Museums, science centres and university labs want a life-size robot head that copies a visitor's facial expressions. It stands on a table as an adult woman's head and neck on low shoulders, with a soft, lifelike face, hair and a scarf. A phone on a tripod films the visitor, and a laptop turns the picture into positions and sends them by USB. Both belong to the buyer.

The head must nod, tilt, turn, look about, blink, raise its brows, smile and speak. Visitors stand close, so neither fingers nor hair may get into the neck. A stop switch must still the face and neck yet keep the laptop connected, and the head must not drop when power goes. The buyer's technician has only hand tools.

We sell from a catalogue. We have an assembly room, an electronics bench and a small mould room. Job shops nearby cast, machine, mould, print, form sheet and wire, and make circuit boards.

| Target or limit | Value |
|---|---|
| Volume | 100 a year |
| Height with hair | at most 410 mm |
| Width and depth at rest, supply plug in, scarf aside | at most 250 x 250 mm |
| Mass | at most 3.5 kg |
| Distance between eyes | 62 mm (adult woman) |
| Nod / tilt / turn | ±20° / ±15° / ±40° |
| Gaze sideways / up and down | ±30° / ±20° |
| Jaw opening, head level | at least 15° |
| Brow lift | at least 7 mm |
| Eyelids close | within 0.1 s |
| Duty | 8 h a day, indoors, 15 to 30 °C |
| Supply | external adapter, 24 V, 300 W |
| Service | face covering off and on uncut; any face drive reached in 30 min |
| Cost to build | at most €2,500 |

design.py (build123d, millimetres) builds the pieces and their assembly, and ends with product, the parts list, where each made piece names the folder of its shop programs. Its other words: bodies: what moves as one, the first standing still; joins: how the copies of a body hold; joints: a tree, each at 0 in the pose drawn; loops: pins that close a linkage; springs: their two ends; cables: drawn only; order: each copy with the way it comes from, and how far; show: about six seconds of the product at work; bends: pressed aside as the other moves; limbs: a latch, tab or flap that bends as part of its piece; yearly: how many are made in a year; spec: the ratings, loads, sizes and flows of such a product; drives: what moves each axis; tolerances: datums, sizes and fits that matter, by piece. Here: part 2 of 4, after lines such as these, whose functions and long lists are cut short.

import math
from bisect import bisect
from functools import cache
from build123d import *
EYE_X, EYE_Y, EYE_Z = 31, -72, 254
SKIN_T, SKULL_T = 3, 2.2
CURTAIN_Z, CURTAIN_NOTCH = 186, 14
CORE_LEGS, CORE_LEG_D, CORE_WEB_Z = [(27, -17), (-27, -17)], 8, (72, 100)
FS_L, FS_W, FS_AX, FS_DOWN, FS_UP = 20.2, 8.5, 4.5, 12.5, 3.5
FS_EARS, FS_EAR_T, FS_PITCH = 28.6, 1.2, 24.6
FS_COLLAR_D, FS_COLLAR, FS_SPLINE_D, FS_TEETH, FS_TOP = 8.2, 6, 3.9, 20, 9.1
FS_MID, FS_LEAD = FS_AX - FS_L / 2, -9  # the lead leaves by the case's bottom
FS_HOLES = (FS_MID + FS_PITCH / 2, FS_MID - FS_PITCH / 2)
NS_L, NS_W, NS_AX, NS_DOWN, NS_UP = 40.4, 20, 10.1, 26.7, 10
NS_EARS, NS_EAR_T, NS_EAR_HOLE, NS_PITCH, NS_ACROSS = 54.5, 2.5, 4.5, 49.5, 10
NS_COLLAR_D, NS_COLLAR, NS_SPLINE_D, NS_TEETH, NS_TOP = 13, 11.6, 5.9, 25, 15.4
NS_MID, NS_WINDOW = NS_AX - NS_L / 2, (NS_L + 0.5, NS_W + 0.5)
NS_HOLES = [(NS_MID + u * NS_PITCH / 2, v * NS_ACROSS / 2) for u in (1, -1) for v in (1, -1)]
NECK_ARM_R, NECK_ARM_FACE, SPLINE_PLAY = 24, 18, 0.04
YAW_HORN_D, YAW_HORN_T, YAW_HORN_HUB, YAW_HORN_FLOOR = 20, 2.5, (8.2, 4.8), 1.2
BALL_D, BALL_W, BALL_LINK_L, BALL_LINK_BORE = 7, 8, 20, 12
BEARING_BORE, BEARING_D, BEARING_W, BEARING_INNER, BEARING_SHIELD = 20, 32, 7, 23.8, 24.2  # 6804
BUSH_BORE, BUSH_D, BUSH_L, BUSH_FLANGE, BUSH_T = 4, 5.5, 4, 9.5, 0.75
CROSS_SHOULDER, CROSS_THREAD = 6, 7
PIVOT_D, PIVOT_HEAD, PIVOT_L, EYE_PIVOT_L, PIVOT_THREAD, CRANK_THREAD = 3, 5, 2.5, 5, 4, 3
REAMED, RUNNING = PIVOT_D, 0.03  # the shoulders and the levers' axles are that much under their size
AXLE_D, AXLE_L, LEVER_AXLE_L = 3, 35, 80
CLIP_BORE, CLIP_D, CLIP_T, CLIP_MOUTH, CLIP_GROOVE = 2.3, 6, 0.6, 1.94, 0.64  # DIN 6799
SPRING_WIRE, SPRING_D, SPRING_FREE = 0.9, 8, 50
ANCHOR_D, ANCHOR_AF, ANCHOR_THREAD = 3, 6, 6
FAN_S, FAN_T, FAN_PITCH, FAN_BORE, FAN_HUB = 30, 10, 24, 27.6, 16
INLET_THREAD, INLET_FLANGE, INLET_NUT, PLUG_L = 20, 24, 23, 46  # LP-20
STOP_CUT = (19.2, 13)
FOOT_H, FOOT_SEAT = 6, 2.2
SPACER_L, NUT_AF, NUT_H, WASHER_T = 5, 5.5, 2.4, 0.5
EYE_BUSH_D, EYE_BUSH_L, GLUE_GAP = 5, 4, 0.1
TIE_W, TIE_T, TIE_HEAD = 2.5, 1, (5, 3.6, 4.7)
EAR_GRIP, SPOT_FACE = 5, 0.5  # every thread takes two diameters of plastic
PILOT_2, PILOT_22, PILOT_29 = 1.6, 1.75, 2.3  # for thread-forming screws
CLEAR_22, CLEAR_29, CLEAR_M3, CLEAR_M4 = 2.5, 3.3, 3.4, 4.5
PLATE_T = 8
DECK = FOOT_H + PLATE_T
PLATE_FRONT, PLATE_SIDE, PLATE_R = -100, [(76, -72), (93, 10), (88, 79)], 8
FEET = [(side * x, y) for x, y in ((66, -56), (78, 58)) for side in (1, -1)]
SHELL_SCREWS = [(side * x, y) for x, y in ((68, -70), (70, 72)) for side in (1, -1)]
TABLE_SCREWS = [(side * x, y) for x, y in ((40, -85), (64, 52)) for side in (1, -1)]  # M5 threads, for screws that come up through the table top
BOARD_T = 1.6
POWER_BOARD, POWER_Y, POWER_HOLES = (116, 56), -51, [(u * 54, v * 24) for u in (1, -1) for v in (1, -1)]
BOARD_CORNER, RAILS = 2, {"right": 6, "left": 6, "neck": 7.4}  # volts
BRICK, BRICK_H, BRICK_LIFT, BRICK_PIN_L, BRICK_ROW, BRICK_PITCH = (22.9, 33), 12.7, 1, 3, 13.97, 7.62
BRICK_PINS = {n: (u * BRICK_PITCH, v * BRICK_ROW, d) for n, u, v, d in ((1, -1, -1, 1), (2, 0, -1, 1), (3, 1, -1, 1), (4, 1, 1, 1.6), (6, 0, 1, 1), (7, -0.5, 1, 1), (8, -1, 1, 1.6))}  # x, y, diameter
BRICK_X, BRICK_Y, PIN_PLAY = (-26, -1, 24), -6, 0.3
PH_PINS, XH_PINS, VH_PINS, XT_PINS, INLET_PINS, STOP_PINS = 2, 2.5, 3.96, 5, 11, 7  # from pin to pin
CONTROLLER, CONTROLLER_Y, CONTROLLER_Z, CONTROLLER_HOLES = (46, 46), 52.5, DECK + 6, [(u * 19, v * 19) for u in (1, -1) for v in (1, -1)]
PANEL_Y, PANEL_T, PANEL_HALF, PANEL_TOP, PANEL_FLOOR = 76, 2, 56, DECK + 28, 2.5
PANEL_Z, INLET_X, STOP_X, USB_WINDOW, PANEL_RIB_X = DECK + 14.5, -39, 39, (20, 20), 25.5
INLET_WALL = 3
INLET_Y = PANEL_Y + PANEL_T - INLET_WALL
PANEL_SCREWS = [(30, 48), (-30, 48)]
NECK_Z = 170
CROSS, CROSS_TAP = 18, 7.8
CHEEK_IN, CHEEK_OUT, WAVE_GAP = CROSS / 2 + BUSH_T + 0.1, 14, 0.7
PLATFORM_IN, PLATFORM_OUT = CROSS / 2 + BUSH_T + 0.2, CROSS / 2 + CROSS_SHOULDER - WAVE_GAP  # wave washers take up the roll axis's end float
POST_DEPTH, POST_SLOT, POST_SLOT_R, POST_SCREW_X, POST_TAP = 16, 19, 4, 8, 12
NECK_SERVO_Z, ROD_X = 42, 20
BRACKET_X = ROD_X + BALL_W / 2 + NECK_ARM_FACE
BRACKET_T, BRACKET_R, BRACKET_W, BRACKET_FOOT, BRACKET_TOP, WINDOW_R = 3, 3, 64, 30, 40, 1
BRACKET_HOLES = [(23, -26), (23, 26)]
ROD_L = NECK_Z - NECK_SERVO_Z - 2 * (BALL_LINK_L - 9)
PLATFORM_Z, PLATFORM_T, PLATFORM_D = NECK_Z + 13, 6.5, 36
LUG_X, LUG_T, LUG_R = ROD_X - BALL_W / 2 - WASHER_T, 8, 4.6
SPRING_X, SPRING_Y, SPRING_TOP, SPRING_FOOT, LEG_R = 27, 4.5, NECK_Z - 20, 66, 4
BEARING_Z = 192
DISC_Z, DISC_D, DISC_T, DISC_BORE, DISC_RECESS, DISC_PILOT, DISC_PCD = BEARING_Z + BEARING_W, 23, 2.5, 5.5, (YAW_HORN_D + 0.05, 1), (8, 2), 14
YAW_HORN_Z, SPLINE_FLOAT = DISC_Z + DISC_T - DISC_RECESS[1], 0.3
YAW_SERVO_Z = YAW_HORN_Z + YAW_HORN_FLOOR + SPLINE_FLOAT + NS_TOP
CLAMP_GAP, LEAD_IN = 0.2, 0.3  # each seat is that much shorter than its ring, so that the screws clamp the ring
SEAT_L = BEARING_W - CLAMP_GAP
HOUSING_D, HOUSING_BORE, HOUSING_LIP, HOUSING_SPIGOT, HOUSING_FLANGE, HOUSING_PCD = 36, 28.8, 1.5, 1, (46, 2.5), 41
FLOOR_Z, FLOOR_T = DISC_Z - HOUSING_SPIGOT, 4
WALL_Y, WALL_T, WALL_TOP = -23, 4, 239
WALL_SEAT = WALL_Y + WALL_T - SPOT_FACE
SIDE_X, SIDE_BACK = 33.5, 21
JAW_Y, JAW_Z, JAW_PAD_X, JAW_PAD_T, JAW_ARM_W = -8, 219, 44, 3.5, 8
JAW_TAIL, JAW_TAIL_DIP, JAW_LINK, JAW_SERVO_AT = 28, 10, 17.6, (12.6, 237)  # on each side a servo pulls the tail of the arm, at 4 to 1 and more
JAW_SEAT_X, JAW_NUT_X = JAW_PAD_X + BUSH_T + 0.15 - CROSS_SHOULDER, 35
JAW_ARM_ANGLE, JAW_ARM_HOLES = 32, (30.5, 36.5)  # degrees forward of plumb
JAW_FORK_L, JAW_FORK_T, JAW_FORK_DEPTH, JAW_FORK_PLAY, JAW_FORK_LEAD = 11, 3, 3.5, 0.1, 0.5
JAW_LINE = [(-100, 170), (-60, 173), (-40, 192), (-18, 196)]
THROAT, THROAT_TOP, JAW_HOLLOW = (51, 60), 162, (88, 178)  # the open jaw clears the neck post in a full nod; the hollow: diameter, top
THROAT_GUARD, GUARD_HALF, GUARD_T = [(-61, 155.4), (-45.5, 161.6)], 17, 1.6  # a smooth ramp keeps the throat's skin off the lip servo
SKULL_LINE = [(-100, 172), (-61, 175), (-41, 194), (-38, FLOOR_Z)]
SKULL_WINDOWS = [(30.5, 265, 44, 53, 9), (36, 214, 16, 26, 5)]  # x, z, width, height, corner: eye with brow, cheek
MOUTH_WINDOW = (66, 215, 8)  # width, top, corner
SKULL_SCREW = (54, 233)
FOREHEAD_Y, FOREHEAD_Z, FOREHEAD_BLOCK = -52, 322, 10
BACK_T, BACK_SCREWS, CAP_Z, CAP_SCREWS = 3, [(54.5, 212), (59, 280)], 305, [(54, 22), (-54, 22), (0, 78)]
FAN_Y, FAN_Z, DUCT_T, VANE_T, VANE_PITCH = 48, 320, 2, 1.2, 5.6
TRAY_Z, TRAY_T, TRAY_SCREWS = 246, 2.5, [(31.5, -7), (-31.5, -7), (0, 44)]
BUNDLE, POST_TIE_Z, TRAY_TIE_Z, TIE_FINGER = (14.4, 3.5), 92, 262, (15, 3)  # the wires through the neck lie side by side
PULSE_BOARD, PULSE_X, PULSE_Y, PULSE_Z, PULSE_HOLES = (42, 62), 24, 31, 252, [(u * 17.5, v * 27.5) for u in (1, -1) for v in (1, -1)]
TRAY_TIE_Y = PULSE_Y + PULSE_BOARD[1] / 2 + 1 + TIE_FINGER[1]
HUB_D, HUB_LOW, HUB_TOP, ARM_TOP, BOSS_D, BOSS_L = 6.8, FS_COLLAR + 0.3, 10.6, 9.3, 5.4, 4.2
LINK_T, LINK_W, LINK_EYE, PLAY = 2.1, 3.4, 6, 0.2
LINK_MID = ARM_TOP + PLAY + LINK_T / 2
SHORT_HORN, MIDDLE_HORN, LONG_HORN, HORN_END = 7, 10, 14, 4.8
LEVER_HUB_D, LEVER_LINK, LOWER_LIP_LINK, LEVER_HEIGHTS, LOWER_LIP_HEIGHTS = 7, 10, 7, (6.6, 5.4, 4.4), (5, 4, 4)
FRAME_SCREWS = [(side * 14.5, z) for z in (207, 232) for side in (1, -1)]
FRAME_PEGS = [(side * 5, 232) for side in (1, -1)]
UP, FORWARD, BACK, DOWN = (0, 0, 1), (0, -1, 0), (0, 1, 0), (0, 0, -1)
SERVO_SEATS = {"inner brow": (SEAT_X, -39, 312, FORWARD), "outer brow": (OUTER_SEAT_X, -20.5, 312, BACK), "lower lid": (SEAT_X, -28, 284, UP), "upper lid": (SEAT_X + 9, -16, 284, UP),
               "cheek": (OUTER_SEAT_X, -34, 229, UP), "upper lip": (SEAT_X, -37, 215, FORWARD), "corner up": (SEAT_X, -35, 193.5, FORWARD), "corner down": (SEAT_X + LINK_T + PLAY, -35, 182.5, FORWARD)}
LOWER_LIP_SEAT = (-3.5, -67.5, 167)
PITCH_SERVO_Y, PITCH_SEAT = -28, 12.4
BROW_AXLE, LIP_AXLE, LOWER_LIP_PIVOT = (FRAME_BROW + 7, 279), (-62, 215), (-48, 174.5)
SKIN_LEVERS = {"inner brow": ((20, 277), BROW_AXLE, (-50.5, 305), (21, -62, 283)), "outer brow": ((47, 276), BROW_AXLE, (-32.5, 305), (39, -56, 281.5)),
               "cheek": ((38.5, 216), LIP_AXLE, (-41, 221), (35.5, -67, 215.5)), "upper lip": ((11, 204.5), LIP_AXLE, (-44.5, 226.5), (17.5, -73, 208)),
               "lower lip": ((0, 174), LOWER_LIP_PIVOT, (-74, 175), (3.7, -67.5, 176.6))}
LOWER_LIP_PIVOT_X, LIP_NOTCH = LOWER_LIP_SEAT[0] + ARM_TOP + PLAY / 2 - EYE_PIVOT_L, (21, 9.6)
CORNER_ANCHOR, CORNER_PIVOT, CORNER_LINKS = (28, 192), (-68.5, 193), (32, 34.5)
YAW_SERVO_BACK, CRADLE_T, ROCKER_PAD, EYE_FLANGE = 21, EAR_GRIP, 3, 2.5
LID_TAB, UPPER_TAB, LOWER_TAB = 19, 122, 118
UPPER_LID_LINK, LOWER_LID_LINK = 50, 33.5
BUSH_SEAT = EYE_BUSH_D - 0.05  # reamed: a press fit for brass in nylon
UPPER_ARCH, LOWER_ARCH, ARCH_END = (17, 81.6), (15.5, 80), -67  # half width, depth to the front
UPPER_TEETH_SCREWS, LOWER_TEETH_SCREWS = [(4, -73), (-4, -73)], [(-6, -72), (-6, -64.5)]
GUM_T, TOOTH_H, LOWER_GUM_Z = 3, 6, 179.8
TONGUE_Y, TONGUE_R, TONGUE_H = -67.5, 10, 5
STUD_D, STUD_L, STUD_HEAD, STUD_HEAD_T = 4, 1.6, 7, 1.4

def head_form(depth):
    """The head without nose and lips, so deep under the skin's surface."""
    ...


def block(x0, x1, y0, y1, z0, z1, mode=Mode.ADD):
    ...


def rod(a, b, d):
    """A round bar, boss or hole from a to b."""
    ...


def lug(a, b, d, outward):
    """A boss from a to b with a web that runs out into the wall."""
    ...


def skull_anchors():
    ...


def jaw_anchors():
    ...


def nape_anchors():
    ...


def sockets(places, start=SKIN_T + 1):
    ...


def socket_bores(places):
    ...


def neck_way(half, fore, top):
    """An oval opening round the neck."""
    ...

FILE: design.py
# ---- Bought parts
def screw(d, length, head, high, socket=0.0, point=0.0):
    """The head bears on z = 0. It has a hexagon socket, or else a cross recess."""
    with BuildPart() as part:
        with BuildSketch(Plane.XZ):
            tip = [(0.1 * d, -length), (d / 2, point - length)] if point else [(0.38 * d, -length), (d / 2, 0.12 * d - length)]
            top = [(head / 2, 0.9 * high), (0.46 * head, high)] if socket else [(head / 2, 0.5 * high), (0.32 * head, high)]
            Polygon((0, -length), *tip, (d / 2, 0), (head / 2, 0), *top, (0, high), align=None)
        revolve(axis=Axis.Z)
        recess(high, d, socket)
    return part.part


def recess(top, d, socket=0.0):
    if socket:
        with BuildSketch(Plane.XY.offset(top)) as hexagon:
            RegularPolygon(socket / 2, 6, major_radius=False)
        extrude(hexagon.sketch, -0.5 * d, mode=Mode.SUBTRACT)
    else:
        block(-0.5 * d, 0.5 * d, -0.12 * d, 0.12 * d, top - 0.4 * d, top, Mode.SUBTRACT)
        block(-0.12 * d, 0.12 * d, -0.5 * d, 0.5 * d, top - 0.4 * d, top, Mode.SUBTRACT)


def make_tapping_screw(d, length):
    return screw(d, length, 1.9 * d, 0.83 * d, point=0.8 * d)


def make_cap_screw(d, length):
    return screw(d, length, 1.5 * d + 1, d, socket=0.5 * d + 1)


def make_pan_screw(length):
    return screw(2, length, 4, 1.6)


def make_pivot_screw(shoulder, length=PIVOT_THREAD):
    """The shoulder seats on z = 0."""
    r = (PIVOT_D - RUNNING) / 2
    with BuildPart() as part:
        with BuildSketch(Plane.XZ):
            Polygon((0, -length), (0.7, -length), (1, 0.4 - length), (1, 0), (r, 0), (r, shoulder), (PIVOT_HEAD / 2, shoulder),
                    (PIVOT_HEAD / 2, shoulder + 0.8), (PIVOT_HEAD / 2 - 0.5, shoulder + 1.2), (0, shoulder + 1.2), align=None)
        revolve(axis=Axis.Z)
        recess(shoulder + 1.2, 2)
    return part.part


def make_cross_screw():
    """Shoulder screw 4 x 6, M3; the shoulder seats on z = 0."""
    with BuildPart() as part:
        with BuildSketch(Plane.XZ):
            Polygon((0, -CROSS_THREAD), (1.2, -CROSS_THREAD), (1.5, 0.3 - CROSS_THREAD), (1.5, -1.5), (1.1, -1.5), (1.1, 0), (BUSH_BORE / 2, 0), (BUSH_BORE / 2, CROSS_SHOULDER),
                    (3.5, CROSS_SHOULDER), (3.5, CROSS_SHOULDER + 2.7), (3.2, CROSS_SHOULDER + 3), (0, CROSS_SHOULDER + 3), align=None)
        revolve(axis=Axis.Z)
        recess(CROSS_SHOULDER + 3, 3, 2)
    return part.part


def make_sleeve(bore, outside, low, high):
    with BuildPart() as sleeve:
        add(rod((0, 0, low), (0, 0, high), outside))
        Cylinder(bore / 2, 4 * (high - low), mode=Mode.SUBTRACT)
    return sleeve.part


def make_round(d, length, edge):
    """A pin or a magnet that stands on z = 0."""
    with BuildPart() as part:
        add(rod((0, 0, 0), (0, 0, length), d))
        chamfer(part.edges().filter_by(GeomType.CIRCLE), edge)
    return part.part


def make_axle(length, clip_x, d=AXLE_D):
    with BuildPart() as pin:
        Cylinder(d / 2, length)
        chamfer(pin.edges().filter_by(GeomType.CIRCLE), 0.2)
        for side in (1, -1):
            with BuildSketch(Plane.XY.offset(side * clip_x)):
                Circle(AXLE_D)
                Circle(CLIP_BORE / 2, mode=Mode.SUBTRACT)
            extrude(amount=side * CLIP_GROOVE, mode=Mode.SUBTRACT)
    return pin.part


def make_axle_clip():
    """Open toward x."""
    with BuildPart() as clip:
        with BuildSketch():
            Circle(CLIP_D / 2)
            Circle(CLIP_BORE / 2, mode=Mode.SUBTRACT)
            Rectangle(CLIP_D, CLIP_MOUTH, align=(Align.MIN, Align.CENTER), mode=Mode.SUBTRACT)
        extrude(amount=CLIP_T)
    return clip.part


def make_spring_anchor():
    """Its hexagon seats on the post at z = 0; the spring's eye lies in the groove."""
    reach = SPRING_X - CHEEK_OUT
    with BuildPart() as anchor:
        with BuildSketch():
            RegularPolygon(ANCHOR_AF / 2, 6, major_radius=False)
        extrude(amount=4)
        add([rod((0, 0, -ANCHOR_THREAD), (0, 0, reach + 1), ANCHOR_D), rod((0, 0, 0), (0, 0, reach - 1), ANCHOR_D + 1.5), rod((0, 0, reach + 1), (0, 0, reach + 2), ANCHOR_D + 1.5)])
    return anchor.part


def make_balance_spring():
    """As stretched, from its anchor at the origin to the bush in the platform's leg."""
    inner, half = SPRING_D / 2 - SPRING_WIRE, SPRING_WIRE / 2
    low = inner - ANCHOR_D / 2
    high = SPRING_TOP - SPRING_FOOT - math.sqrt((AXLE_D / 2) ** 2 - half ** 2) - math.sqrt(inner ** 2 - (EYE_BUSH_L / 2) ** 2)
    with BuildPart() as spring:
        add(make_sleeve(2 * inner, SPRING_D, low + 1.5, high - 1.5))
        with BuildSketch(Plane((0, 0, low), z_dir=(1, 0, 0)), Plane((0, 0, high), z_dir=BACK)):
            Circle(SPRING_D / 2)
            Circle(inner, mode=Mode.SUBTRACT)
        extrude(amount=half, both=True)
    return spring.part


def make_cross_bush():
    with BuildPart() as bush:
        add(rod((0, 0, BUSH_T - BUSH_L), (0, 0, 0), BUSH_D))
        chamfer(bush.edges().sort_by(Axis.Z)[0], 0.3)
        add(rod((0, 0, 0), (0, 0, BUSH_T), BUSH_FLANGE))
        Cylinder(BUSH_BORE / 2 + 0.02, 3 * BUSH_L, mode=Mode.SUBTRACT)
    return bush.part


def make_foot():
    with BuildPart() as foot:
        with Locations((0, 0, -FOOT_H / 2)):
            Cone(5, 6, FOOT_H)
        fillet(foot.edges().group_by(Axis.Z)[0], 0.8)
        add([rod((0, 0, 0), (0, 0, -FOOT_H), 3.3), rod((0, 0, -FOOT_SEAT), (0, 0, -FOOT_H), 6.8)], mode=Mode.SUBTRACT)
    return foot.part


def spline_points(d, teeth, depth):
    return [((d / 2 - depth * (k % 2)) * math.cos(math.pi * k / teeth), (d / 2 - depth * (k % 2)) * math.sin(math.pi * k / teeth)) for k in range(2 * teeth)]


def servo_case(length, width, middle, down, up, ears, ear_t, holes, hole_d, collar_d, collar, spline_d):
    with BuildPart() as case:
        with BuildSketch(Plane.XY.offset(-down)):
            with Locations((middle, 0)):
                RectangleRounded(length, width, 0.06 * width)
        extrude(amount=down + up)
        with BuildSketch():
            with Locations((middle, 0)):
                RectangleRounded(ears, width, 0.1 * width)
            with Locations(*holes):
                Circle(hole_d / 2, mode=Mode.SUBTRACT)
        extrude(amount=ear_t)
        with BuildSketch(Plane.XY.offset(up)):
            Circle(collar_d / 2)
            with Locations((-0.55 * collar_d, 0)):
                Circle(0.27 * collar_d)
        extrude(amount=collar - up)
        add(rod((0, 0, collar - 2), (0, 0, collar), spline_d + 0.1), mode=Mode.SUBTRACT)
    return case.part


def servo_output(collar, top, d, teeth, thread, depth):
    with BuildPart() as output:
        add(rod((0, 0, collar - 2), (0, 0, collar + 0.2), d))
        with BuildSketch(Plane.XY.offset(collar + 0.2)):
            Polygon(*spline_points(d, teeth, 0.05 * d), align=None)
        extrude(amount=top - collar - 0.2)
        add(rod((0, 0, top - depth), (0, 0, top), thread), mode=Mode.SUBTRACT)
    return output.part


def make_face_servo():
    return servo_case(FS_L, FS_W, FS_MID, FS_DOWN, FS_UP, FS_EARS, FS_EAR_T, [(x, 0) for x in FS_HOLES], 2.2, FS_COLLAR_D, FS_COLLAR, FS_SPLINE_D)


def make_face_servo_output():
    return servo_output(FS_COLLAR, FS_TOP, FS_SPLINE_D, FS_TEETH, 2, 4.4)


def make_horn(radius):
    """For the face servo's 20-tooth spline, with an M2 hole at that radius."""
    with BuildPart() as arm:
        with BuildSketch(Plane.XY.offset(HUB_LOW)):
            with Locations((radius / 2, 0)):
                SlotCenterToCenter(radius, HORN_END)
        extrude(amount=ARM_TOP - HUB_LOW)
        add(rod((0, 0, HUB_LOW), (0, 0, HUB_TOP), HUB_D))
        with BuildSketch():
            Polygon(*spline_points(FS_SPLINE_D + 0.02, FS_TEETH, 0.05 * FS_SPLINE_D), align=None)
        extrude(amount=FS_TOP, mode=Mode.SUBTRACT)
        add([rod((0, 0, 0), (0, 0, HUB_TOP), 2.2), rod((radius, 0, 0), (radius, 0, ARM_TOP), 2)], mode=Mode.SUBTRACT)
    return arm.part


def make_neck_servo():
    return servo_case(NS_L, NS_W, NS_MID, NS_DOWN, NS_UP, NS_EARS, NS_EAR_T, NS_HOLES, NS_EAR_HOLE, NS_COLLAR_D, NS_COLLAR, NS_SPLINE_D)


def make_neck_servo_output():
    return servo_output(NS_COLLAR, NS_TOP, NS_SPLINE_D, NS_TEETH, 3, 5)


def make_neck_arm():
    with BuildPart() as arm:
        add(rod((0, 0, NS_COLLAR + 0.5), (0, 0, NECK_ARM_FACE), 11))
        with BuildSketch(Plane.XY.offset(NECK_ARM_FACE)):
            Polygon((0, -5), (NECK_ARM_R, -3.5), (NECK_ARM_R, 3.5), (0, 5), align=None)
            with Locations((NECK_ARM_R, 0)):
                Circle(3.5)
                Circle(1.5, mode=Mode.SUBTRACT)
        extrude(amount=-4)
        with BuildSketch():
            Polygon(*spline_points(NS_SPLINE_D + SPLINE_PLAY, NS_TEETH, 0.05 * NS_SPLINE_D), align=None)
        extrude(amount=NS_TOP, mode=Mode.SUBTRACT)
        Cylinder(1.6, 50, mode=Mode.SUBTRACT)
    return arm.part


def make_yaw_horn():
    """For the neck servo's 25-tooth spline, which slides in it and carries torque alone."""
    hub, top = YAW_HORN_HUB
    with BuildPart() as wheel:
        add([rod((0, 0, 0), (0, 0, YAW_HORN_T), YAW_HORN_D), rod((0, 0, 0), (0, 0, top), hub)])
        chamfer(wheel.edges().sort_by(Axis.Z)[0], 0.2)
        with BuildSketch(Plane.XY.offset(YAW_HORN_FLOOR)):
            Polygon(*spline_points(NS_SPLINE_D + SPLINE_PLAY, NS_TEETH, 0.05 * NS_SPLINE_D), align=None)
        extrude(amount=top, mode=Mode.SUBTRACT)
        with Locations((0, 0, top)):
            CounterSinkHole(1.6, NS_SPLINE_D / 2 + LEAD_IN, counter_sink_angle=120)
        add([rod((x, y, 0), (x, y, YAW_HORN_T), 3.1) for x, y in disc_screws()], mode=Mode.SUBTRACT)
    return wheel.part


def make_link_ball():
    """On a bolt along z."""
    with BuildPart() as ball:
        Sphere(BALL_D / 2)
        Cylinder(2.2, BALL_W)
        Cylinder(1.53, BALL_W, mode=Mode.SUBTRACT)
    return ball.part


def make_ball_link():
    """Round its ball, with the shank along x."""
    with BuildPart() as link:
        with BuildSketch():
            Circle(5.2)
            Polygon((0, -3), (9, -2.5), (9, 2.5), (0, 3), align=None)
        extrude(amount=1.4, both=True)
        add(rod((7.5, 0, 0), (BALL_LINK_L, 0, 0), 6))
        Sphere(BALL_D / 2 + 0.03, mode=Mode.SUBTRACT)
        add(rod((BALL_LINK_L - BALL_LINK_BORE + 1, 0, 0), (BALL_LINK_L, 0, 0), 3), mode=Mode.SUBTRACT)
    return link.part


def make_push_rod():
    with BuildPart() as bar:
        add(rod((0, 0, -ROD_L), (0, 0, 0), 3))
        chamfer(bar.edges().filter_by(GeomType.CIRCLE), 0.35)
    return bar.part


def make_cable_tie(width, depth):
    """Drawn round a bar that lies before y = 0, and round the wires behind it."""
    wide, thick = BUNDLE
    with BuildPart() as tie:
        with BuildSketch() as loop:
            inside = Polygon((-width / 2, -depth), (width / 2, -depth), (width / 2, 0), (wide / 2, thick), (-wide / 2, thick), (-width / 2, 0), align=None)
            offset(amount=TIE_T)
            add(inside, mode=Mode.SUBTRACT)
        extrude(loop.sketch, TIE_W / 2, both=True)
        with Locations((0, -depth - TIE_HEAD[1] / 2, 0)):
            Box(*TIE_HEAD)
    return tie.part


def make_fan():
    with BuildPart() as fan:
        with BuildSketch():
            RectangleRounded(FAN_S, FAN_S, 2.5)
            Circle(FAN_BORE / 2, mode=Mode.SUBTRACT)
            with GridLocations(FAN_PITCH, FAN_PITCH, 2, 2):
                Circle(1.6, mode=Mode.SUBTRACT)
        extrude(amount=FAN_T)
        with BuildSketch():
            Circle(FAN_HUB / 2)
            with PolarLocations(11, 3, -90):
                Rectangle(7, 3.4)
        extrude(amount=1.8)
        add(rod((0, 0, 0), (0, 0, 8), 4))
    return fan.part


def make_fan_rotor():
    with BuildPart() as rotor:
        add(rod((0, 0, 2.2), (0, 0, FAN_T - 0.5), FAN_HUB))
        for k in range(7):
            with Locations(Rot(0, 0, 360 * k / 7) * Location((10.2, 0, 5.8), (45, 0, 0))):
                Box(5.6, 7, 0.7)
        add(rod((0, 0, 0), (0, 0, 8.05), 4.06), mode=Mode.SUBTRACT)
    return rotor.part


def make_converter():
    """The shoulders of its pins stand on the board at z = 0."""
    with BuildPart() as converter:
        with BuildSketch(Plane.XY.offset(BRICK_LIFT)):
            RectangleRounded(*BRICK, 1)
        extrude(amount=BRICK_H - BRICK_LIFT)
        for x, y, d in BRICK_PINS.values():
            add([rod((x, y, -BRICK_PIN_L), (x, y, 0), d), rod((x, y, 0), (x, y, BRICK_LIFT), d + 0.8)])
    return converter.part


def make_inlet():
    """LP-20 socket; the panel's back lies on its flange at z = 0."""
    with BuildPart() as inlet:
        add([rod((0, 0, -8.5), (0, 0, 13), INLET_THREAD), rod((0, 0, -2.5), (0, 0, 0), INLET_FLANGE)])
        add(rod((0, 0, 1), (0, 0, 13), INLET_THREAD - 3), mode=Mode.SUBTRACT)
        add([rod((x, 0, -13.5), (x, 0, 10.5), 2.5) for x in (INLET_PINS / 2, -INLET_PINS / 2)])
    return inlet.part


def make_lock_nut():
    with BuildPart() as nut:
        with BuildSketch():
            RegularPolygon(NUT_AF / 2, 6, major_radius=False)
            Circle(1.5, mode=Mode.SUBTRACT)
        extrude(amount=NUT_H)
    return nut.part


def make_inlet_nut():
    with BuildPart() as nut:
        with BuildSketch(Plane.XY.offset(INLET_WALL)):
            RegularPolygon(INLET_NUT / 2, 6, major_radius=False)
            Circle(INLET_THREAD / 2, mode=Mode.SUBTRACT)
        extrude(amount=2)
    return nut.part


def make_supply_plug():
    with BuildPart() as plug:
        with BuildSketch(Plane.XZ):
            Polygon((0, 1.2), (8.35, 1.2), (8.35, 13), (INLET_THREAD / 2, 13), (INLET_THREAD / 2, 5.5), (11.75, 5.5), (11.75, 16.5), (10.5, 16.5), (10.5, 35), (6, 38), (6, PLUG_L), (0, PLUG_L), align=None)
        revolve(axis=Axis.Z)
        add([rod((x, 0, 0), (x, 0, 12), 2.56) for x in (INLET_PINS / 2, -INLET_PINS / 2)], mode=Mode.SUBTRACT)
    return plug.part


def make_stop_switch():
    """The rim seats on the panel's front at z = 0."""
    length, width = STOP_CUT
    with BuildPart() as housing:
        block(-10.5, 10.5, -7.5, 7.5, 0, 2)
        chamfer(housing.faces().sort_by(Axis.Z)[-1].edges(), 0.5)
        block(0.15 - length / 2, length / 2 - 0.15, 0.15 - width / 2, width / 2 - 0.15, -12.5, 0)
        with BuildSketch(Plane.XZ):
            Polygon((length / 2 - 0.2, -PANEL_T), (length / 2 - 0.2, -8), (length / 2 + 0.5, -PANEL_T - 0.1), align=None)
            mirror(about=Plane.YZ)
        extrude(amount=2.8, both=True)
        block(-8.45, 8.45, -5.65, 5.65, -4.6, 2, Mode.SUBTRACT)
        add(rod((0, -6.1, 1), (0, 6.1, 1), 1.3), mode=Mode.SUBTRACT)
        for x in (0, STOP_PINS):
            block(x - 0.4, x + 0.4, -2.4, 2.4, -20, -12.5)
    return housing.part


def make_stop_rocker():
    with BuildPart() as rocker:
        with BuildSketch(Plane.XZ):
            with Locations(Location((0, 1), 10)):
                Circle(8.3)
                Polygon((0, 1.3), (-8.4, 2.8), (-8.4, -2), (8.4, -2), (8.4, 2.8), align=None, mode=Mode.INTERSECT)
        extrude(amount=5.5, both=True)
        add(rod((0, -6.05, 1), (0, 6.05, 1), 1.2))
    return rocker.part


# ---- Base and neck
def plate_corners():
    return [*PLATE_SIDE, *((-x, y) for x, y in PLATE_SIDE[::-1])]


def plate_holes():
    """The clearance holes (x, y, d) and the M3 holes (x, y) of the base plate."""
    clear = [(x, y, CLEAR_29) for x, y in SHELL_SCREWS + PANEL_SCREWS + CORE_LEGS] + [(side * POST_SCREW_X, 0, CLEAR_M4) for side in (1, -1)]
    return clear, FEET + [(x, y + POWER_Y) for x, y in POWER_HOLES] + bracket_screws()


def bracket_screws():
    return [(side * (BRACKET_X + x), y - NS_MID) for side in (1, -1) for x, y in BRACKET_HOLES]


def make_base_plate():
    clear, tapped = plate_holes()
    with BuildPart() as plate:
        with BuildSketch() as outline:
            with BuildLine():
                Polyline(*plate_corners())
                ThreePointArc(plate_corners()[-1], (0, PLATE_FRONT), plate_corners()[0])
            make_face()
            fillet(outline.vertices(), PLATE_R)
        extrude(amount=PLATE_T)
        add([rod((x, y, 0), (x, y, PLATE_T), d) for x, y, d in clear + [(x, y, 3) for x, y in tapped] + [(x, y, 5) for x, y in TABLE_SCREWS]], mode=Mode.SUBTRACT)
    return plate.part


def make_servo_bracket():
    """The servo's ears lie on x = 0, and the foot points along +x. The window is open at the top: the servo drops in with its lead on."""
    t, r, axis = BRACKET_T, BRACKET_R, NECK_SERVO_Z - DECK
    with BuildPart() as bracket:
        with BuildSketch(Plane.XZ) as side:
            Polygon((0, 0), (BRACKET_FOOT, 0), (BRACKET_FOOT, t), (t, t), (t, BRACKET_TOP), (0, BRACKET_TOP), align=None)
            fillet(side.vertices().sort_by_distance((0, 0, 0))[0], r + t)
            fillet(side.vertices().sort_by_distance((t, t, 0))[0], r)
        extrude(amount=BRACKET_W / 2, both=True)
        fillet(bracket.edges().filter_by(Axis.X).group_by(Axis.Z)[-1] + bracket.edges().filter_by(Axis.Z).group_by(Axis.X)[-1], t)
        with BuildSketch(Plane.YZ):
            with Locations((0, axis - NS_WINDOW[1] / 2)):
                RectangleRounded(NS_WINDOW[0], BRACKET_TOP, WINDOW_R, align=(Align.CENTER, Align.MIN))
            with Locations((0, axis)):
                with GridLocations(NS_PITCH, NS_ACROSS, 2, 2):
                    Circle(1.5)
        extrude(amount=t, mode=Mode.SUBTRACT)
        add([rod((x, y, 0), (x, y, t), CLEAR_M3) for x, y in BRACKET_HOLES], mode=Mode.SUBTRACT)
    return bracket.part

def make_neck_post():
    """The pitch axis is x."""
    foot = DECK - NECK_Z
    with BuildPart() as post:
        with BuildSketch(Plane.YZ):
            Circle(POST_DEPTH / 2)
            Rectangle(POST_DEPTH, -foot, align=(Align.CENTER, Align.MAX))
            Circle(BUSH_D / 2, mode=Mode.SUBTRACT)
        extrude(amount=CHEEK_OUT, both=True)
        with BuildSketch(Plane.XZ):
            RectangleRounded(2 * CHEEK_IN, 2 * POST_SLOT, POST_SLOT_R)
        extrude(amount=POST_DEPTH, both=True, mode=Mode.SUBTRACT)
        for side in (1, -1):
            add([rod((side * POST_SCREW_X, 0, foot), (side * POST_SCREW_X, 0, foot + POST_TAP), 4), rod((side * POST_SCREW_X, 0, foot), (side * POST_SCREW_X, 0, foot + POST_TAP + 3), 3.3)], mode=Mode.SUBTRACT)
            mouth = Vector(side * CHEEK_OUT, SPRING_Y, SPRING_FOOT - NECK_Z)
            add([rod(mouth, mouth - Vector(side * deep, 0, 0), d) for d, deep in ((3, ANCHOR_THREAD + 1.5), (2.5, ANCHOR_THREAD + 4))], mode=Mode.SUBTRACT)
    return post.part


def make_neck_cross():
    with BuildPart() as cross:
        Box(CROSS, CROSS, CROSS)
        add([rod((-CROSS, 0, 0), (CROSS, 0, 0), 2.5), rod((0, -CROSS, 0), (0, CROSS, 0), 2.5)], mode=Mode.SUBTRACT)
        with PolarLocations(0, 4):
            add(rod((CROSS / 2 - CROSS_TAP, 0, 0), (CROSS / 2, 0, 0), 3), mode=Mode.SUBTRACT)
    return cross.part


def disc_screws():
    return [(DISC_PCD / 2 * math.cos(math.radians(a)), DISC_PCD / 2 * math.sin(math.radians(a))) for a in (45, 135, 225, 315)]


def make_neck_platform():
    """About the middle of the universal joint; the roll axis is y."""
    low, seat, eye = PLATFORM_Z - NECK_Z, BEARING_Z - NECK_Z, SPRING_TOP - NECK_Z
    top, inner, outer = low + PLATFORM_T, SPRING_X - EYE_BUSH_L / 2, SPRING_X + EYE_BUSH_L / 2
    with BuildPart() as platform:
        with BuildSketch(Plane.XZ.offset(-SPRING_Y)):
            Polygon((0, low), (inner - 6, low), (inner - 3, low - 4), (inner, eye + LEG_R), (inner, eye), (outer, eye), (outer, low), (outer - 5, top), (0, top), align=None)
        extrude(amount=LEG_R, both=True)
        add(rod((inner, SPRING_Y, eye), (outer, SPRING_Y, eye), 2 * LEG_R))
        add(rod((inner, SPRING_Y, eye), (outer, SPRING_Y, eye), BUSH_SEAT), mode=Mode.SUBTRACT)
        with BuildSketch(Plane.YZ.offset(LUG_X)):
            Polygon((2, low), (9, low), (NECK_ARM_R - LUG_R, 0), (NECK_ARM_R + LUG_R, 0), (NECK_ARM_R - 2, top), (2, top), align=None)
            with Locations((NECK_ARM_R, 0)):
                Circle(LUG_R)
                Circle(1.55, mode=Mode.SUBTRACT)
        extrude(amount=-LUG_T)
        mirror(about=Plane.YZ)
        add([rod((0, 0, low), (0, 0, top), PLATFORM_D), rod((0, 0, low), (0, 0, seat), BEARING_INNER)])
        for side in (1, -1):
            with BuildSketch(Plane.XZ.offset(side * PLATFORM_IN)):
                Circle(7)
                Rectangle(14, low + 1, align=(Align.CENTER, Align.MIN))
                Circle(BUSH_D / 2, mode=Mode.SUBTRACT)
            extrude(amount=side * (PLATFORM_OUT - PLATFORM_IN))
        add([rod((0, 0, seat - DISC_PILOT[1] - 0.5), (0, 0, seat), DISC_PILOT[0] + 0.3), *(rod((x, y, low), (x, y, seat), PILOT_29) for x, y in disc_screws())], mode=Mode.SUBTRACT)
    return platform.part


def make_yaw_disc():
    """Carries the 6804 bearing's inner ring, clamps it on the platform, and centres the yaw servo's horn."""
    (wide, sunken), (pilot, deep), seat = DISC_RECESS, DISC_PILOT, BEARING_BORE / 2
    with BuildPart() as disc:
        with BuildSketch(Plane.XZ):
            Polygon((0, -SEAT_L - deep), (pilot / 2 - LEAD_IN, -SEAT_L - deep), (pilot / 2, LEAD_IN - SEAT_L - deep), (pilot / 2, -SEAT_L), (seat - LEAD_IN, -SEAT_L), (seat, LEAD_IN - SEAT_L),
                    (seat, 0), (DISC_D / 2, 0), (DISC_D / 2, DISC_T), (wide / 2 + LEAD_IN, DISC_T), (wide / 2, DISC_T - LEAD_IN), (wide / 2, DISC_T - sunken), (0, DISC_T - sunken), align=None)
        revolve(axis=Axis.Z)
        Hole(DISC_BORE / 2)
        add([rod((x, y, -SEAT_L), (x, y, DISC_T), CLEAR_29) for x, y in disc_screws()], mode=Mode.SUBTRACT)
    return disc.part


def housing_screws():
    return [(HOUSING_PCD / 2 * math.cos(math.radians(a)), HOUSING_PCD / 2 * math.sin(math.radians(a))) for a in (0, 90, 180, 270)]


FLANGE_TOP = SEAT_L - HOUSING_SPIGOT
FLANGE_UNDER = FLANGE_TOP - HOUSING_FLANGE[1]


def make_bearing_housing():
    """The 6804 bearing stands on z = 0; the lip clamps its outer ring against the head base."""
    bore, seat, body, flange = HOUSING_BORE / 2, BEARING_D / 2, HOUSING_D / 2, HOUSING_FLANGE[0] / 2
    with BuildPart() as housing:
        with BuildSketch(Plane.XZ):
            Polygon((bore, -HOUSING_LIP), (body, -HOUSING_LIP), (body, FLANGE_UNDER), (flange, FLANGE_UNDER), (flange, FLANGE_TOP), (body, FLANGE_TOP), (body, SEAT_L - LEAD_IN), (body - LEAD_IN, SEAT_L),
                    (seat + LEAD_IN, SEAT_L), (seat, SEAT_L - LEAD_IN), (seat, 0), (bore, 0), align=None)
        revolve(axis=Axis.Z)
        add([rod((x, y, FLANGE_UNDER), (x, y, FLANGE_TOP), CLEAR_22) for x, y in housing_screws()], mode=Mode.SUBTRACT)
    return housing.part


def make_rear_panel():
    floor = DECK + PANEL_FLOOR
    with BuildPart() as panel:
        with BuildSketch(Plane.XZ.offset(-PANEL_Y)) as face:
            with Locations((0, (DECK + PANEL_TOP) / 2)):
                Rectangle(2 * PANEL_HALF, PANEL_TOP - DECK)
            fillet(face.vertices().group_by(Axis.Y)[-1], 4)
            with Locations((STOP_X, PANEL_Z)):
                Rectangle(*STOP_CUT, mode=Mode.SUBTRACT)
            with Locations((0, PANEL_Z)):
                RectangleRounded(*USB_WINDOW, 2, mode=Mode.SUBTRACT)
        extrude(amount=-PANEL_T)
        block(4 - PANEL_HALF, -PANEL_RIB_X, INLET_Y, PANEL_Y, DECK, PANEL_TOP)
        add(rod((INLET_X, INLET_Y, PANEL_Z), (INLET_X, INLET_Y + INLET_WALL, PANEL_Z), INLET_THREAD + 0.4), mode=Mode.SUBTRACT)
        with BuildSketch(Plane.XY.offset(DECK)):
            Polygon((PANEL_HALF, PANEL_Y), (-PANEL_HALF, PANEL_Y), (-35, 45), (-24, 29), (24, 29), (35, 45), align=None)
        extrude(amount=PANEL_FLOOR)
        for side in (1, -1):
            with BuildSketch(Plane.YZ.offset(side * PANEL_RIB_X)):
                Polygon((PANEL_Y, floor), (PANEL_Y, PANEL_TOP - 4), (PANEL_Y - 20, floor), align=None)
            extrude(amount=1, both=True)
        add([rod((x, y + CONTROLLER_Y, DECK), (x, y + CONTROLLER_Y, CONTROLLER_Z), 5.5) for x, y in CONTROLLER_HOLES] + [rod((x, y, DECK), (x, y, DECK + 9), 7) for x, y in PANEL_SCREWS])
        add([rod((x, y + CONTROLLER_Y, DECK), (x, y + CONTROLLER_Y, CONTROLLER_Z), PILOT_22) for x, y in CONTROLLER_HOLES] + [rod((x, y, DECK), (x, y, DECK + 9), PILOT_29) for x, y in PANEL_SCREWS], mode=Mode.SUBTRACT)
    return panel.part


def board(size, holes, d):
    with BuildPart() as pcb:
        with BuildSketch():
            RectangleRounded(*size, BOARD_CORNER)
            with Locations(*holes):
                Circle(d / 2, mode=Mode.SUBTRACT)
        extrude(amount=BOARD_T)
    return pcb.part


def make_power_board():
    with BuildPart() as pcb:
        add(board(POWER_BOARD, POWER_HOLES, 3.2))
        add([rod((x + u, BRICK_Y + v, 0), (x + u, BRICK_Y + v, BOARD_T), d + PIN_PLAY) for x in BRICK_X for u, v, d in BRICK_PINS.values()], mode=Mode.SUBTRACT)
    return pcb.part


def make_controller_board():
    return board(CONTROLLER, CONTROLLER_HOLES, CLEAR_22)


def make_pulse_board():
    return board(PULSE_BOARD, PULSE_HOLES, CLEAR_22)


# ---- Where the servos sit
def seat(at, axis, case):
    """A servo's own frame: the underside of its ears at a place, its output along axis, its case lying along case."""
    return Plane(at, x_dir=-Vector(case), z_dir=axis)


def face_seat(name, side):
    x, y, z, case = SERVO_SEATS[name]
    return seat((side * x, y, z), (side, 0, 0), case)


def yaw_seat(side):
    return seat((side * EYE_X, EYE_Y + YAW_SERVO_BACK, EYE_Z - LINK_MID), UP, (-side, 0, 0))


PITCH_SERVO = seat((-PITCH_SEAT - FS_EAR_T, PITCH_SERVO_Y, EYE_Z), (1, 0, 0), BACK)
JAW_SERVOS = {key: seat((side * SIDE_X, *JAW_SERVO_AT), (side, 0, 0), DOWN) for key, side in (("jaw", 1), ("right jaw", -1))}
LOWER_LIP_SERVO = seat(LOWER_LIP_SEAT, (1, 0, 0), BACK)
YAW_SERVO = seat((0, 0, YAW_SERVO_Z), DOWN, BACK)


def on(plane, x, y, z):
    return plane.from_local_coords((x, y, z))


def servo_pocket(plane, low, high):
    """The window and the two pilot holes for a face servo, from low to high along its axis."""
    window = Solid.make_box(FS_L + 0.4, FS_W + 0.4, high - low, plane.shift_origin(on(plane, FS_MID - FS_L / 2 - 0.2, -FS_W / 2 - 0.2, 0)).offset(low))
    return [window, *(rod(on(plane, x, 0, -EAR_GRIP - 1), on(plane, x, 0, high), PILOT_2) for x in FS_HOLES)]


def ear_bosses(plane, low=-EAR_GRIP, high=0):
    return [rod(on(plane, x, 0, low), on(plane, x, 0, high), 4.4) for x in FS_HOLES]


def slanted(angle, radius):
    """From the eye's middle: so many degrees above the line of sight, as (y, z)."""
    return -radius * math.cos(math.radians(angle)), radius * math.sin(math.radians(angle))


def meet(a, ra, b, rb, upper):
    """Where a crank about a and a link from b meet, in the side view (y, z)."""
    d = math.dist(a, b)
    along = (ra ** 2 - rb ** 2 + d ** 2) / (2 * d)
    u, v, off = (b[0] - a[0]) / d, (b[1] - a[1]) / d, math.sqrt(ra ** 2 - along ** 2)
    return sorted(((a[0] + along * u - way * off * v, a[1] + along * v + way * off * u) for way in (1, -1)), key=lambda p: p[1])[upper]


def lid_pin(name):
    y, z = slanted(UPPER_TAB if name == "upper lid" else LOWER_TAB, LID_TAB)
    return EYE_Y + y, EYE_Z + z


def crank_pin(name):
    """The pin (y, z) on the crank of a lid, a skin lever or a mouth corner."""
    if name == "lower lip":
        return meet(LOWER_LIP_SEAT[1:], SHORT_HORN, SKIN_LEVERS[name][2], LOWER_LIP_LINK, False)
    axis = SERVO_SEATS[name][1:3]
    if name in SKIN_LEVERS:
        return meet(axis, SHORT_HORN, SKIN_LEVERS[name][2], LEVER_LINK, name == "cheek")
    if name.endswith("lid"):
        return meet(axis, LONG_HORN, lid_pin(name), UPPER_LID_LINK if name == "upper lid" else LOWER_LID_LINK, False)
    return meet(axis, MIDDLE_HORN, CORNER_PIVOT, CORNER_LINKS[name == "corner down"], name == "corner up")


def jaw_pins():
    """The pins (y, z) of the jaw's link: on the servo's horn, and on the arm's tail."""
    y, z = slanted(180 + JAW_TAIL_DIP, JAW_TAIL)
    return meet(JAW_SERVO_AT, SHORT_HORN, (JAW_Y + y, JAW_Z + z), JAW_LINK, True), (JAW_Y + y, JAW_Z + z)


def jaw_screws():
    a = math.radians(JAW_ARM_ANGLE)
    return [(JAW_Y - r * math.sin(a), JAW_Z - r * math.cos(a)) for r in JAW_ARM_HOLES]


# ---- Head base, skull and jaw
def make_head_base():
    top, ears = FLOOR_Z + FLOOR_T, YAW_SERVO_Z - NS_EAR_T
    rear, screws = TRAY_SCREWS[2][1], FRAME_SCREWS + [(side * SKULL_SCREW[0], SKULL_SCREW[1]) for side in (1, -1)]
    with BuildPart() as base:
        with BuildSketch(Plane.XY.offset(FLOOR_Z)):
            Polygon((-SIDE_X, WALL_Y), (SIDE_X, WALL_Y), (SIDE_X, SIDE_BACK), (11, rear + 4), (-11, rear + 4), (-SIDE_X, SIDE_BACK), align=None)
        extrude(amount=FLOOR_T)
        chamfer(base.edges().group_by(Axis.Y)[-1].sort_by(Axis.Z)[0], FLOOR_T - 1)  # the wires pass here
        add([rod((0, 0, FLOOR_Z), (0, 0, top), HOUSING_FLANGE[0] - 1), *(rod((x, y, FLOOR_Z), (x, y, top + 4), 4.8) for x, y in housing_screws())])
        block(-SIDE_X, SIDE_X, WALL_Y, WALL_Y + WALL_T, FLOOR_Z, WALL_TOP)
        block(-SKULL_SCREW[0] - 4, SKULL_SCREW[0] + 4, WALL_Y, WALL_Y + WALL_T, SKULL_SCREW[1] - 6, WALL_TOP)
        block(-NS_W / 2, NS_W / 2, WALL_Y, -DISC_D / 2 - 0.5, YAW_HORN_Z + YAW_HORN_HUB[1], ears)
        block(-NS_W / 2, NS_W / 2, NS_L - NS_AX + 0.7, rear, top, ears)
        for side in (1, -1):
            block(side * (SIDE_X - WALL_T), side * SIDE_X, WALL_Y, SIDE_BACK, FLOOR_Z, TRAY_Z)
            add(rod((side * SIDE_X, JAW_Y, JAW_Z), (side * (JAW_SEAT_X - WASHER_T), JAW_Y, JAW_Z), 12))
            add(rod((side * (SIDE_X - WALL_T), JAW_Y, JAW_Z), (side * JAW_SEAT_X, JAW_Y, JAW_Z), 3.2), mode=Mode.SUBTRACT)
            with BuildSketch(Plane((side * JAW_NUT_X, JAW_Y, JAW_Z), z_dir=(-side, 0, 0))):
                RegularPolygon(NUT_AF / 2 + 0.1, 6, major_radius=False)
            extrude(amount=JAW_NUT_X - SIDE_X + WALL_T, mode=Mode.SUBTRACT)
        for plane in JAW_SERVOS.values():
            add(ear_bosses(plane))
            add(servo_pocket(plane, -EAR_GRIP, 0), mode=Mode.SUBTRACT)
        add([rod((x, y, WALL_TOP + 1 if x else top), (x, y, TRAY_Z), 7) for x, y in TRAY_SCREWS])
        add([rod((0, 0, FLOOR_Z), (0, 0, DISC_Z), HOUSING_D + 0.3), rod((0, 0, FLOOR_Z), (0, 0, top), HOUSING_BORE)], mode=Mode.SUBTRACT)
        with BuildSketch(Plane.XZ.offset(-WALL_Y)):
            with Locations(FRAME_PEGS[1]):
                SlotCenterToCenter(1.2, CLEAR_29)
        extrude(amount=-WALL_T, mode=Mode.SUBTRACT)
        holes = [rod((x, y, FLOOR_Z), (x, y, top + 4), PILOT_22) for x, y in housing_screws()]
        holes += [rod(on(YAW_SERVO, x, y, 0), on(YAW_SERVO, x, y, 10.5), PILOT_29) for x, y in NS_HOLES]
        holes += [rod((x, y, TRAY_Z - 6.5), (x, y, TRAY_Z), PILOT_22) for x, y in TRAY_SCREWS]
        holes += [rod((x, WALL_Y, z), (x, WALL_Y + WALL_T, z), CLEAR_29) for x, z in screws + FRAME_PEGS[:1]]
        holes += [rod((x, WALL_SEAT, z), (x, WALL_Y + WALL_T, z), 6.2) for x, z in screws]
        add(holes, mode=Mode.SUBTRACT)
    return base.part


def make_board_tray():
    posts = [(side * PULSE_X + x, PULSE_Y + y) for side in (1, -1) for x, y in PULSE_HOLES]
    half, (wide, thick) = PULSE_X + PULSE_BOARD[0] / 2, TIE_FINGER
    with BuildPart() as tray:
        with BuildSketch(Plane.XY.offset(TRAY_Z)):
            with Locations((0, PULSE_Y)):
                RectangleRounded(2 * half, PULSE_BOARD[1], 3)
                with GridLocations(2 * PULSE_X, 1, 2, 1):
                    RectangleRounded(24, 44, 5, mode=Mode.SUBTRACT)
            with Locations(*((x, y / 2) for x, y in TRAY_SCREWS[:2])):
                SlotCenterToCenter(-TRAY_SCREWS[0][1], 8, rotation=90)
            with Locations(*TRAY_SCREWS):
                Circle(CLEAR_22 / 2, mode=Mode.SUBTRACT)
        extrude(amount=TRAY_T)
        block(-wide / 2, wide / 2, TRAY_TIE_Y - 2 * thick, TRAY_TIE_Y, TRAY_Z, TRAY_Z + TRAY_T)
        block(-wide / 2, wide / 2, TRAY_TIE_Y - thick, TRAY_TIE_Y, TRAY_Z, TRAY_TIE_Z + 3)
        block(-wide / 2, wide / 2, TRAY_TIE_Y - thick - TIE_T, TRAY_TIE_Y, TRAY_TIE_Z + 3, TRAY_TIE_Z + 5)
        add([rod((x, y, TRAY_Z), (x, y, PULSE_Z), 5.5) for x, y in posts])
        add([rod((x, y, TRAY_Z), (x, y, PULSE_Z), PILOT_22) for x, y in posts], mode=Mode.SUBTRACT)
    return tray.part


def side_view(points):
    """A side view (y, z) drawn right through the head."""
    with BuildPart() as prism:
        with BuildSketch(Plane.YZ):
            Polygon(*points, align=None)
        extrude(amount=80, both=True)
    return prism.part


def make_skull_face():
    x, z = SKULL_SCREW
    with BuildPart() as room:
        add(head_form(SKIN_T + SKULL_T))
        add([rod((0, FOREHEAD_Y, FOREHEAD_Z), (0, -95, FOREHEAD_Z), 7), *sockets(skull_anchors())], mode=Mode.SUBTRACT)
        for side in (1, -1):
            add([lug((side * x, WALL_Y, z), (side * x, WALL_Y - 9, z), 7, (side, 0, 0)), *(lug((side * u, 2, v), (side * u, -9, v), 7, (side, 0, 0)) for u, v in BACK_SCREWS)], mode=Mode.SUBTRACT)
    with BuildPart() as skull:
        add(head_form(SKIN_T))
        add(side_view([*SKULL_LINE, (0, FLOOR_Z), (0, 370), (-100, 370)]), mode=Mode.INTERSECT)
        add(room.part, mode=Mode.SUBTRACT)
        with BuildSketch(Plane.XZ.offset(42)):
            for u, v, width, height, corner in SKULL_WINDOWS:
                with Locations((u, v), (-u, v)):
                    RectangleRounded(width, height, corner)
            with Locations((0, MOUTH_WINDOW[1] - 30)):
                RectangleRounded(MOUTH_WINDOW[0], 60, MOUTH_WINDOW[2])
        extrude(amount=60, mode=Mode.SUBTRACT)
        holes = [rod((0, FOREHEAD_Y, FOREHEAD_Z), (0, FOREHEAD_Y - 7.5, FOREHEAD_Z), PILOT_29), *socket_bores(skull_anchors())]
        for side in (1, -1):
            holes += [rod((side * x, WALL_Y, z), (side * x, WALL_Y - 7, z), PILOT_29), *(rod((side * u, 0, v), (side * u, -8, v), PILOT_29) for u, v in BACK_SCREWS)]
        add(holes, mode=Mode.SUBTRACT)
    return skull.part


def cap_lugs(low, high):
    return [lug((x, y, low), (x, y, high), 9.4, (x, y if not x else 0, 0)) for x, y in CAP_SCREWS]


def make_skull_back():
    screws = [(side * x, z) for x, z in BACK_SCREWS for side in (1, -1)]
    with BuildPart() as room:
        add(head_form(BACK_T))
        add([*cap_lugs(CAP_Z - 9, CAP_Z + 2), *(lug((x, -2, z), (x, 55, z), 9.4, (x, 0, 0)) for x, z in screws)], mode=Mode.SUBTRACT)
    with BuildPart() as ledge:
        add(head_form(BACK_T / 2))
        block(-80, 80, 0, 110, FLOOR_Z, FLOOR_Z + SKULL_T, Mode.INTERSECT)
    with BuildPart() as curtain:  # it carries the nape skin, and is notched for the wires
        add(head_form(SKIN_T + GLUE_GAP))
        block(-80, 80, 0, 110, CURTAIN_Z, FLOOR_Z + 1, Mode.INTERSECT)
        add(ledge.part)
        add(head_form(SKIN_T + SKULL_T), mode=Mode.SUBTRACT)
        block(-CURTAIN_NOTCH, CURTAIN_NOTCH, 0, 110, CURTAIN_Z, CAP_Z, Mode.SUBTRACT)
        add(sockets(nape_anchors()))
        add(socket_bores(nape_anchors()), mode=Mode.SUBTRACT)
    with BuildPart() as back:
        add(head_form(0))
        block(-80, 80, 0, 110, FLOOR_Z, CAP_Z, Mode.INTERSECT)
        add(room.part, mode=Mode.SUBTRACT)
        add(curtain.part)
        add([rod((x, 3, z), (x, 70, z), 6.2) for x, z in screws], mode=Mode.SUBTRACT)
        add([rod((x, 0, z), (x, 3, z), CLEAR_29) for x, z in screws] + [rod((x, y, CAP_Z - 8), (x, y, CAP_Z), PILOT_29) for x, y in CAP_SCREWS], mode=Mode.SUBTRACT)
    return back.part


def fan_screws():
    return [(u * FAN_PITCH / 2, FAN_Y + v * FAN_PITCH / 2) for u in (1, -1) for v in (1, -1)]


def make_skull_cap():
    """The fan seats on a duct, whose vanes keep the hair out; air comes up the neck from under the shell's sides."""
    with BuildPart() as room:
        add(head_form(BACK_T))
        add([*cap_lugs(CAP_Z - 2, CAP_Z + 35), *(rod((x, y, FAN_Z), (x, y, 360), 6.5) for x, y in fan_screws())], mode=Mode.SUBTRACT)
        add(rod((0, FAN_Y, FAN_Z), (0, FAN_Y, 360), FAN_BORE + 2 * DUCT_T), mode=Mode.SUBTRACT)
    with BuildPart() as cap:
        add(head_form(0))
        block(-80, 80, 0, 110, CAP_Z, 370, Mode.INTERSECT)
        add(room.part, mode=Mode.SUBTRACT)
        add([rod((x, y, CAP_Z + 3), (x, y, 360), 6.2) for x, y in CAP_SCREWS], mode=Mode.SUBTRACT)
        with BuildSketch(Plane((0, FAN_Y, FAN_Z))):
            Circle(FAN_BORE / 2)
            with GridLocations(VANE_PITCH, 1, 4, 1):
                Rectangle(VANE_T, FAN_S, mode=Mode.SUBTRACT)
        extrude(amount=40, mode=Mode.SUBTRACT)
        add([rod((x, y, CAP_Z), (x, y, CAP_Z + 3), CLEAR_29) for x, y in CAP_SCREWS] + [rod((x, y, FAN_Z), (x, y, FAN_Z + 7), PILOT_29) for x, y in fan_screws()], mode=Mode.SUBTRACT)
    return cap.part


def jaw_fork():
    """Lies round the end of an arm, about the jaw's axis: its cheeks clock the jaw and carry its torque."""
    inside, face = JAW_ARM_W + JAW_FORK_PLAY, JAW_PAD_X - SIDE_X
    with BuildPart() as fork:
        for width, floor, mode in ((inside + 2 * JAW_FORK_T, JAW_PAD_T, Mode.ADD), (inside, 0, Mode.SUBTRACT)):
            with BuildSketch(Plane((JAW_ARM_HOLES[1], 0, face - JAW_FORK_DEPTH))):
                Circle(width / 2)
                Rectangle(JAW_FORK_L, width, align=(Align.MAX, Align.CENTER))
            extrude(amount=JAW_FORK_DEPTH + floor, mode=mode)
        chamfer(fork.edges().group_by(Axis.X)[0].filter_by_position(Axis.Y, -inside / 2 - PLAY, inside / 2 + PLAY).sort_by(Axis.Z)[:3], JAW_FORK_LEAD)
    return fork.part


def make_jaw():
    (x, y, _), (first, second), (wide, top), anchors = LOWER_LIP_SEAT, jaw_screws(), JAW_HOLLOW, jaw_anchors()
    pivot, (foot, tip) = Vector(LOWER_LIP_PIVOT_X, *LOWER_LIP_PIVOT), THROAT_GUARD
    with BuildPart() as ribs:
        for side in (1, -1):
            with BuildSketch(Plane.YZ.offset(side * JAW_PAD_X)):
                SlotCenterPoint((Vector(first) + Vector(second)) / 2, first, JAW_ARM_W)
            extrude(amount=side * 20)
            add(jaw_arm_place(side) * jaw_fork())
        with BuildSketch(Plane.YZ):
            SlotCenterPoint((Vector(foot) + Vector(tip)) / 2, tip, GUARD_T)
        extrude(amount=GUARD_HALF, both=True)
        with BuildSketch(Plane.YZ.offset(x)):
            Polygon((y - 9.5, 145), (foot[0], 145), foot, tip, (tip[0], pivot.Z), (y + 9.5, pivot.Z), (y + 6.5, LOWER_GUM_Z), (y - 9.5, LOWER_GUM_Z), align=None)
        extrude(amount=-EAR_GRIP)
        add(head_form(SKIN_T + 0.5), mode=Mode.INTERSECT)
    with BuildPart() as jaw:
        add(head_form(SKIN_T))
        add(side_view([(-100, 142), (JAW_LINE[-1][0], 142), *JAW_LINE[::-1]]), mode=Mode.INTERSECT)
        for way in (head_form(SKIN_T + SKULL_T), rod((0, 0, 140), (0, 0, top), wide), neck_way(*THROAT, THROAT_TOP)):
            add(way, mode=Mode.SUBTRACT)
        add(ribs.part)
        add([rod((x - 3, pivot.Y, pivot.Z), pivot, BOSS_D), *sockets(anchors)])
        holes = servo_pocket(LOWER_LIP_SERVO, -FS_DOWN - PLAY, 0) + [rod((u, v, LOWER_GUM_Z - 6), (u, v, LOWER_GUM_Z), PILOT_22) for u, v in LOWER_TEETH_SCREWS]
        holes += [rod(pivot, pivot - Vector(EAR_GRIP, 0, 0), PILOT_2), *socket_bores(anchors)]
        holes += [rod(on(LOWER_LIP_SERVO, u, 0, 15), on(LOWER_LIP_SERVO, u, 0, 60), 4.6) for u in (0, FS_HOLES[1])]  # ways for the driver and the crank's pin
        holes += [rod((pivot.X, *at), (55, *at), d) for at, d in ((LOWER_LIP_PIVOT, 4.6), (crank_pin("lower lip"), 6.4))]
        for side in (1, -1):
            holes += [rod((side * (JAW_PAD_X + JAW_PAD_T), u, v), (side * 65, u, v), 4.8) for u, v in jaw_screws()]
        add(holes, mode=Mode.SUBTRACT)
        with BuildSketch(Plane.XZ.offset(77)):  # the lip's lever dips into this notch
            with Locations((0, SKIN_LEVERS["lower lip"][0][1])):
                SlotOverall(*LIP_NOTCH, rotation=90)
        extrude(amount=20, mode=Mode.SUBTRACT)
        add([rod((side * JAW_PAD_X, u, v), (side * 50, u, v), CLEAR_22) for side in (1, -1) for u, v in jaw_screws()], mode=Mode.SUBTRACT)
    return jaw.part


def teeth(arch, count, way):
    """A gum plate on z = 0 with its teeth standing along way."""
    half, front = arch
    line = Edge.make_spline([Vector(half * math.sin(a), ARCH_END - (front + ARCH_END) * math.cos(a)) for a in (math.radians(20 * k) for k in range(-4, 5))])
    with BuildPart() as gum:
        with BuildSketch():
            with Locations((0, ARCH_END)):
                Ellipse(half + 2, front + ARCH_END + 2)
                with Locations((0, 5)):
                    Rectangle(60, 60, align=(Align.CENTER, Align.MIN), mode=Mode.SUBTRACT)
        extrude(amount=way * GUM_T)
        for k in range(count):
            t = (k + 0.5) / count
            with BuildPart(Plane(line @ t + Vector(0, 0, way * GUM_T), x_dir=line % t, z_dir=(0, 0, way))) as tooth:
                Box(line.length / count - 0.5, 2.4 + 2.4 * abs(t - 0.5), TOOTH_H, align=(Align.CENTER, Align.CENTER, Align.MIN))
                fillet(tooth.edges() - tooth.edges().group_by(Axis.Z)[0 if way > 0 else -1], 0.9)
    return gum.part


def make_upper_teeth():
    with BuildPart() as part:
        add(teeth(UPPER_ARCH, 8, -1))
        add([rod((x, y, 0), (x, y, -GUM_T), CLEAR_22) for x, y in UPPER_TEETH_SCREWS], mode=Mode.SUBTRACT)
    return part.part


def tongue_stud():
    """A rigid mushroom on the gum, over which the tongue is buttoned."""
    return rod((0, 0, 0), (0, 0, STUD_L), STUD_D) + Solid.make_cone(STUD_HEAD / 2, STUD_HEAD / 2 - 0.7, STUD_HEAD_T, Plane.XY.offset(STUD_L))


def make_lower_teeth():
    with BuildPart() as part:
        add([teeth(LOWER_ARCH, 10, 1), Location((0, TONGUE_Y, GUM_T)) * tongue_stud()])
        add([rod((x, y, 0), (x, y, GUM_T), CLEAR_22) for x, y in LOWER_TEETH_SCREWS], mode=Mode.SUBTRACT)
    return part.part


def make_tongue():
    with BuildPart() as tongue:
        with BuildSketch(Plane.XZ):
            Ellipse(TONGUE_R, TONGUE_H)
            Rectangle(TONGUE_R, TONGUE_H, align=Align.MIN, mode=Mode.INTERSECT)
        revolve(axis=Axis.Z)
        add(tongue_stud(), mode=Mode.SUBTRACT)
        add([rod((x, y - TONGUE_Y, 0), (x, y - TONGUE_Y, TONGUE_H), 4.8) for x, y in LOWER_TEETH_SCREWS], mode=Mode.SUBTRACT)
    return tongue.part
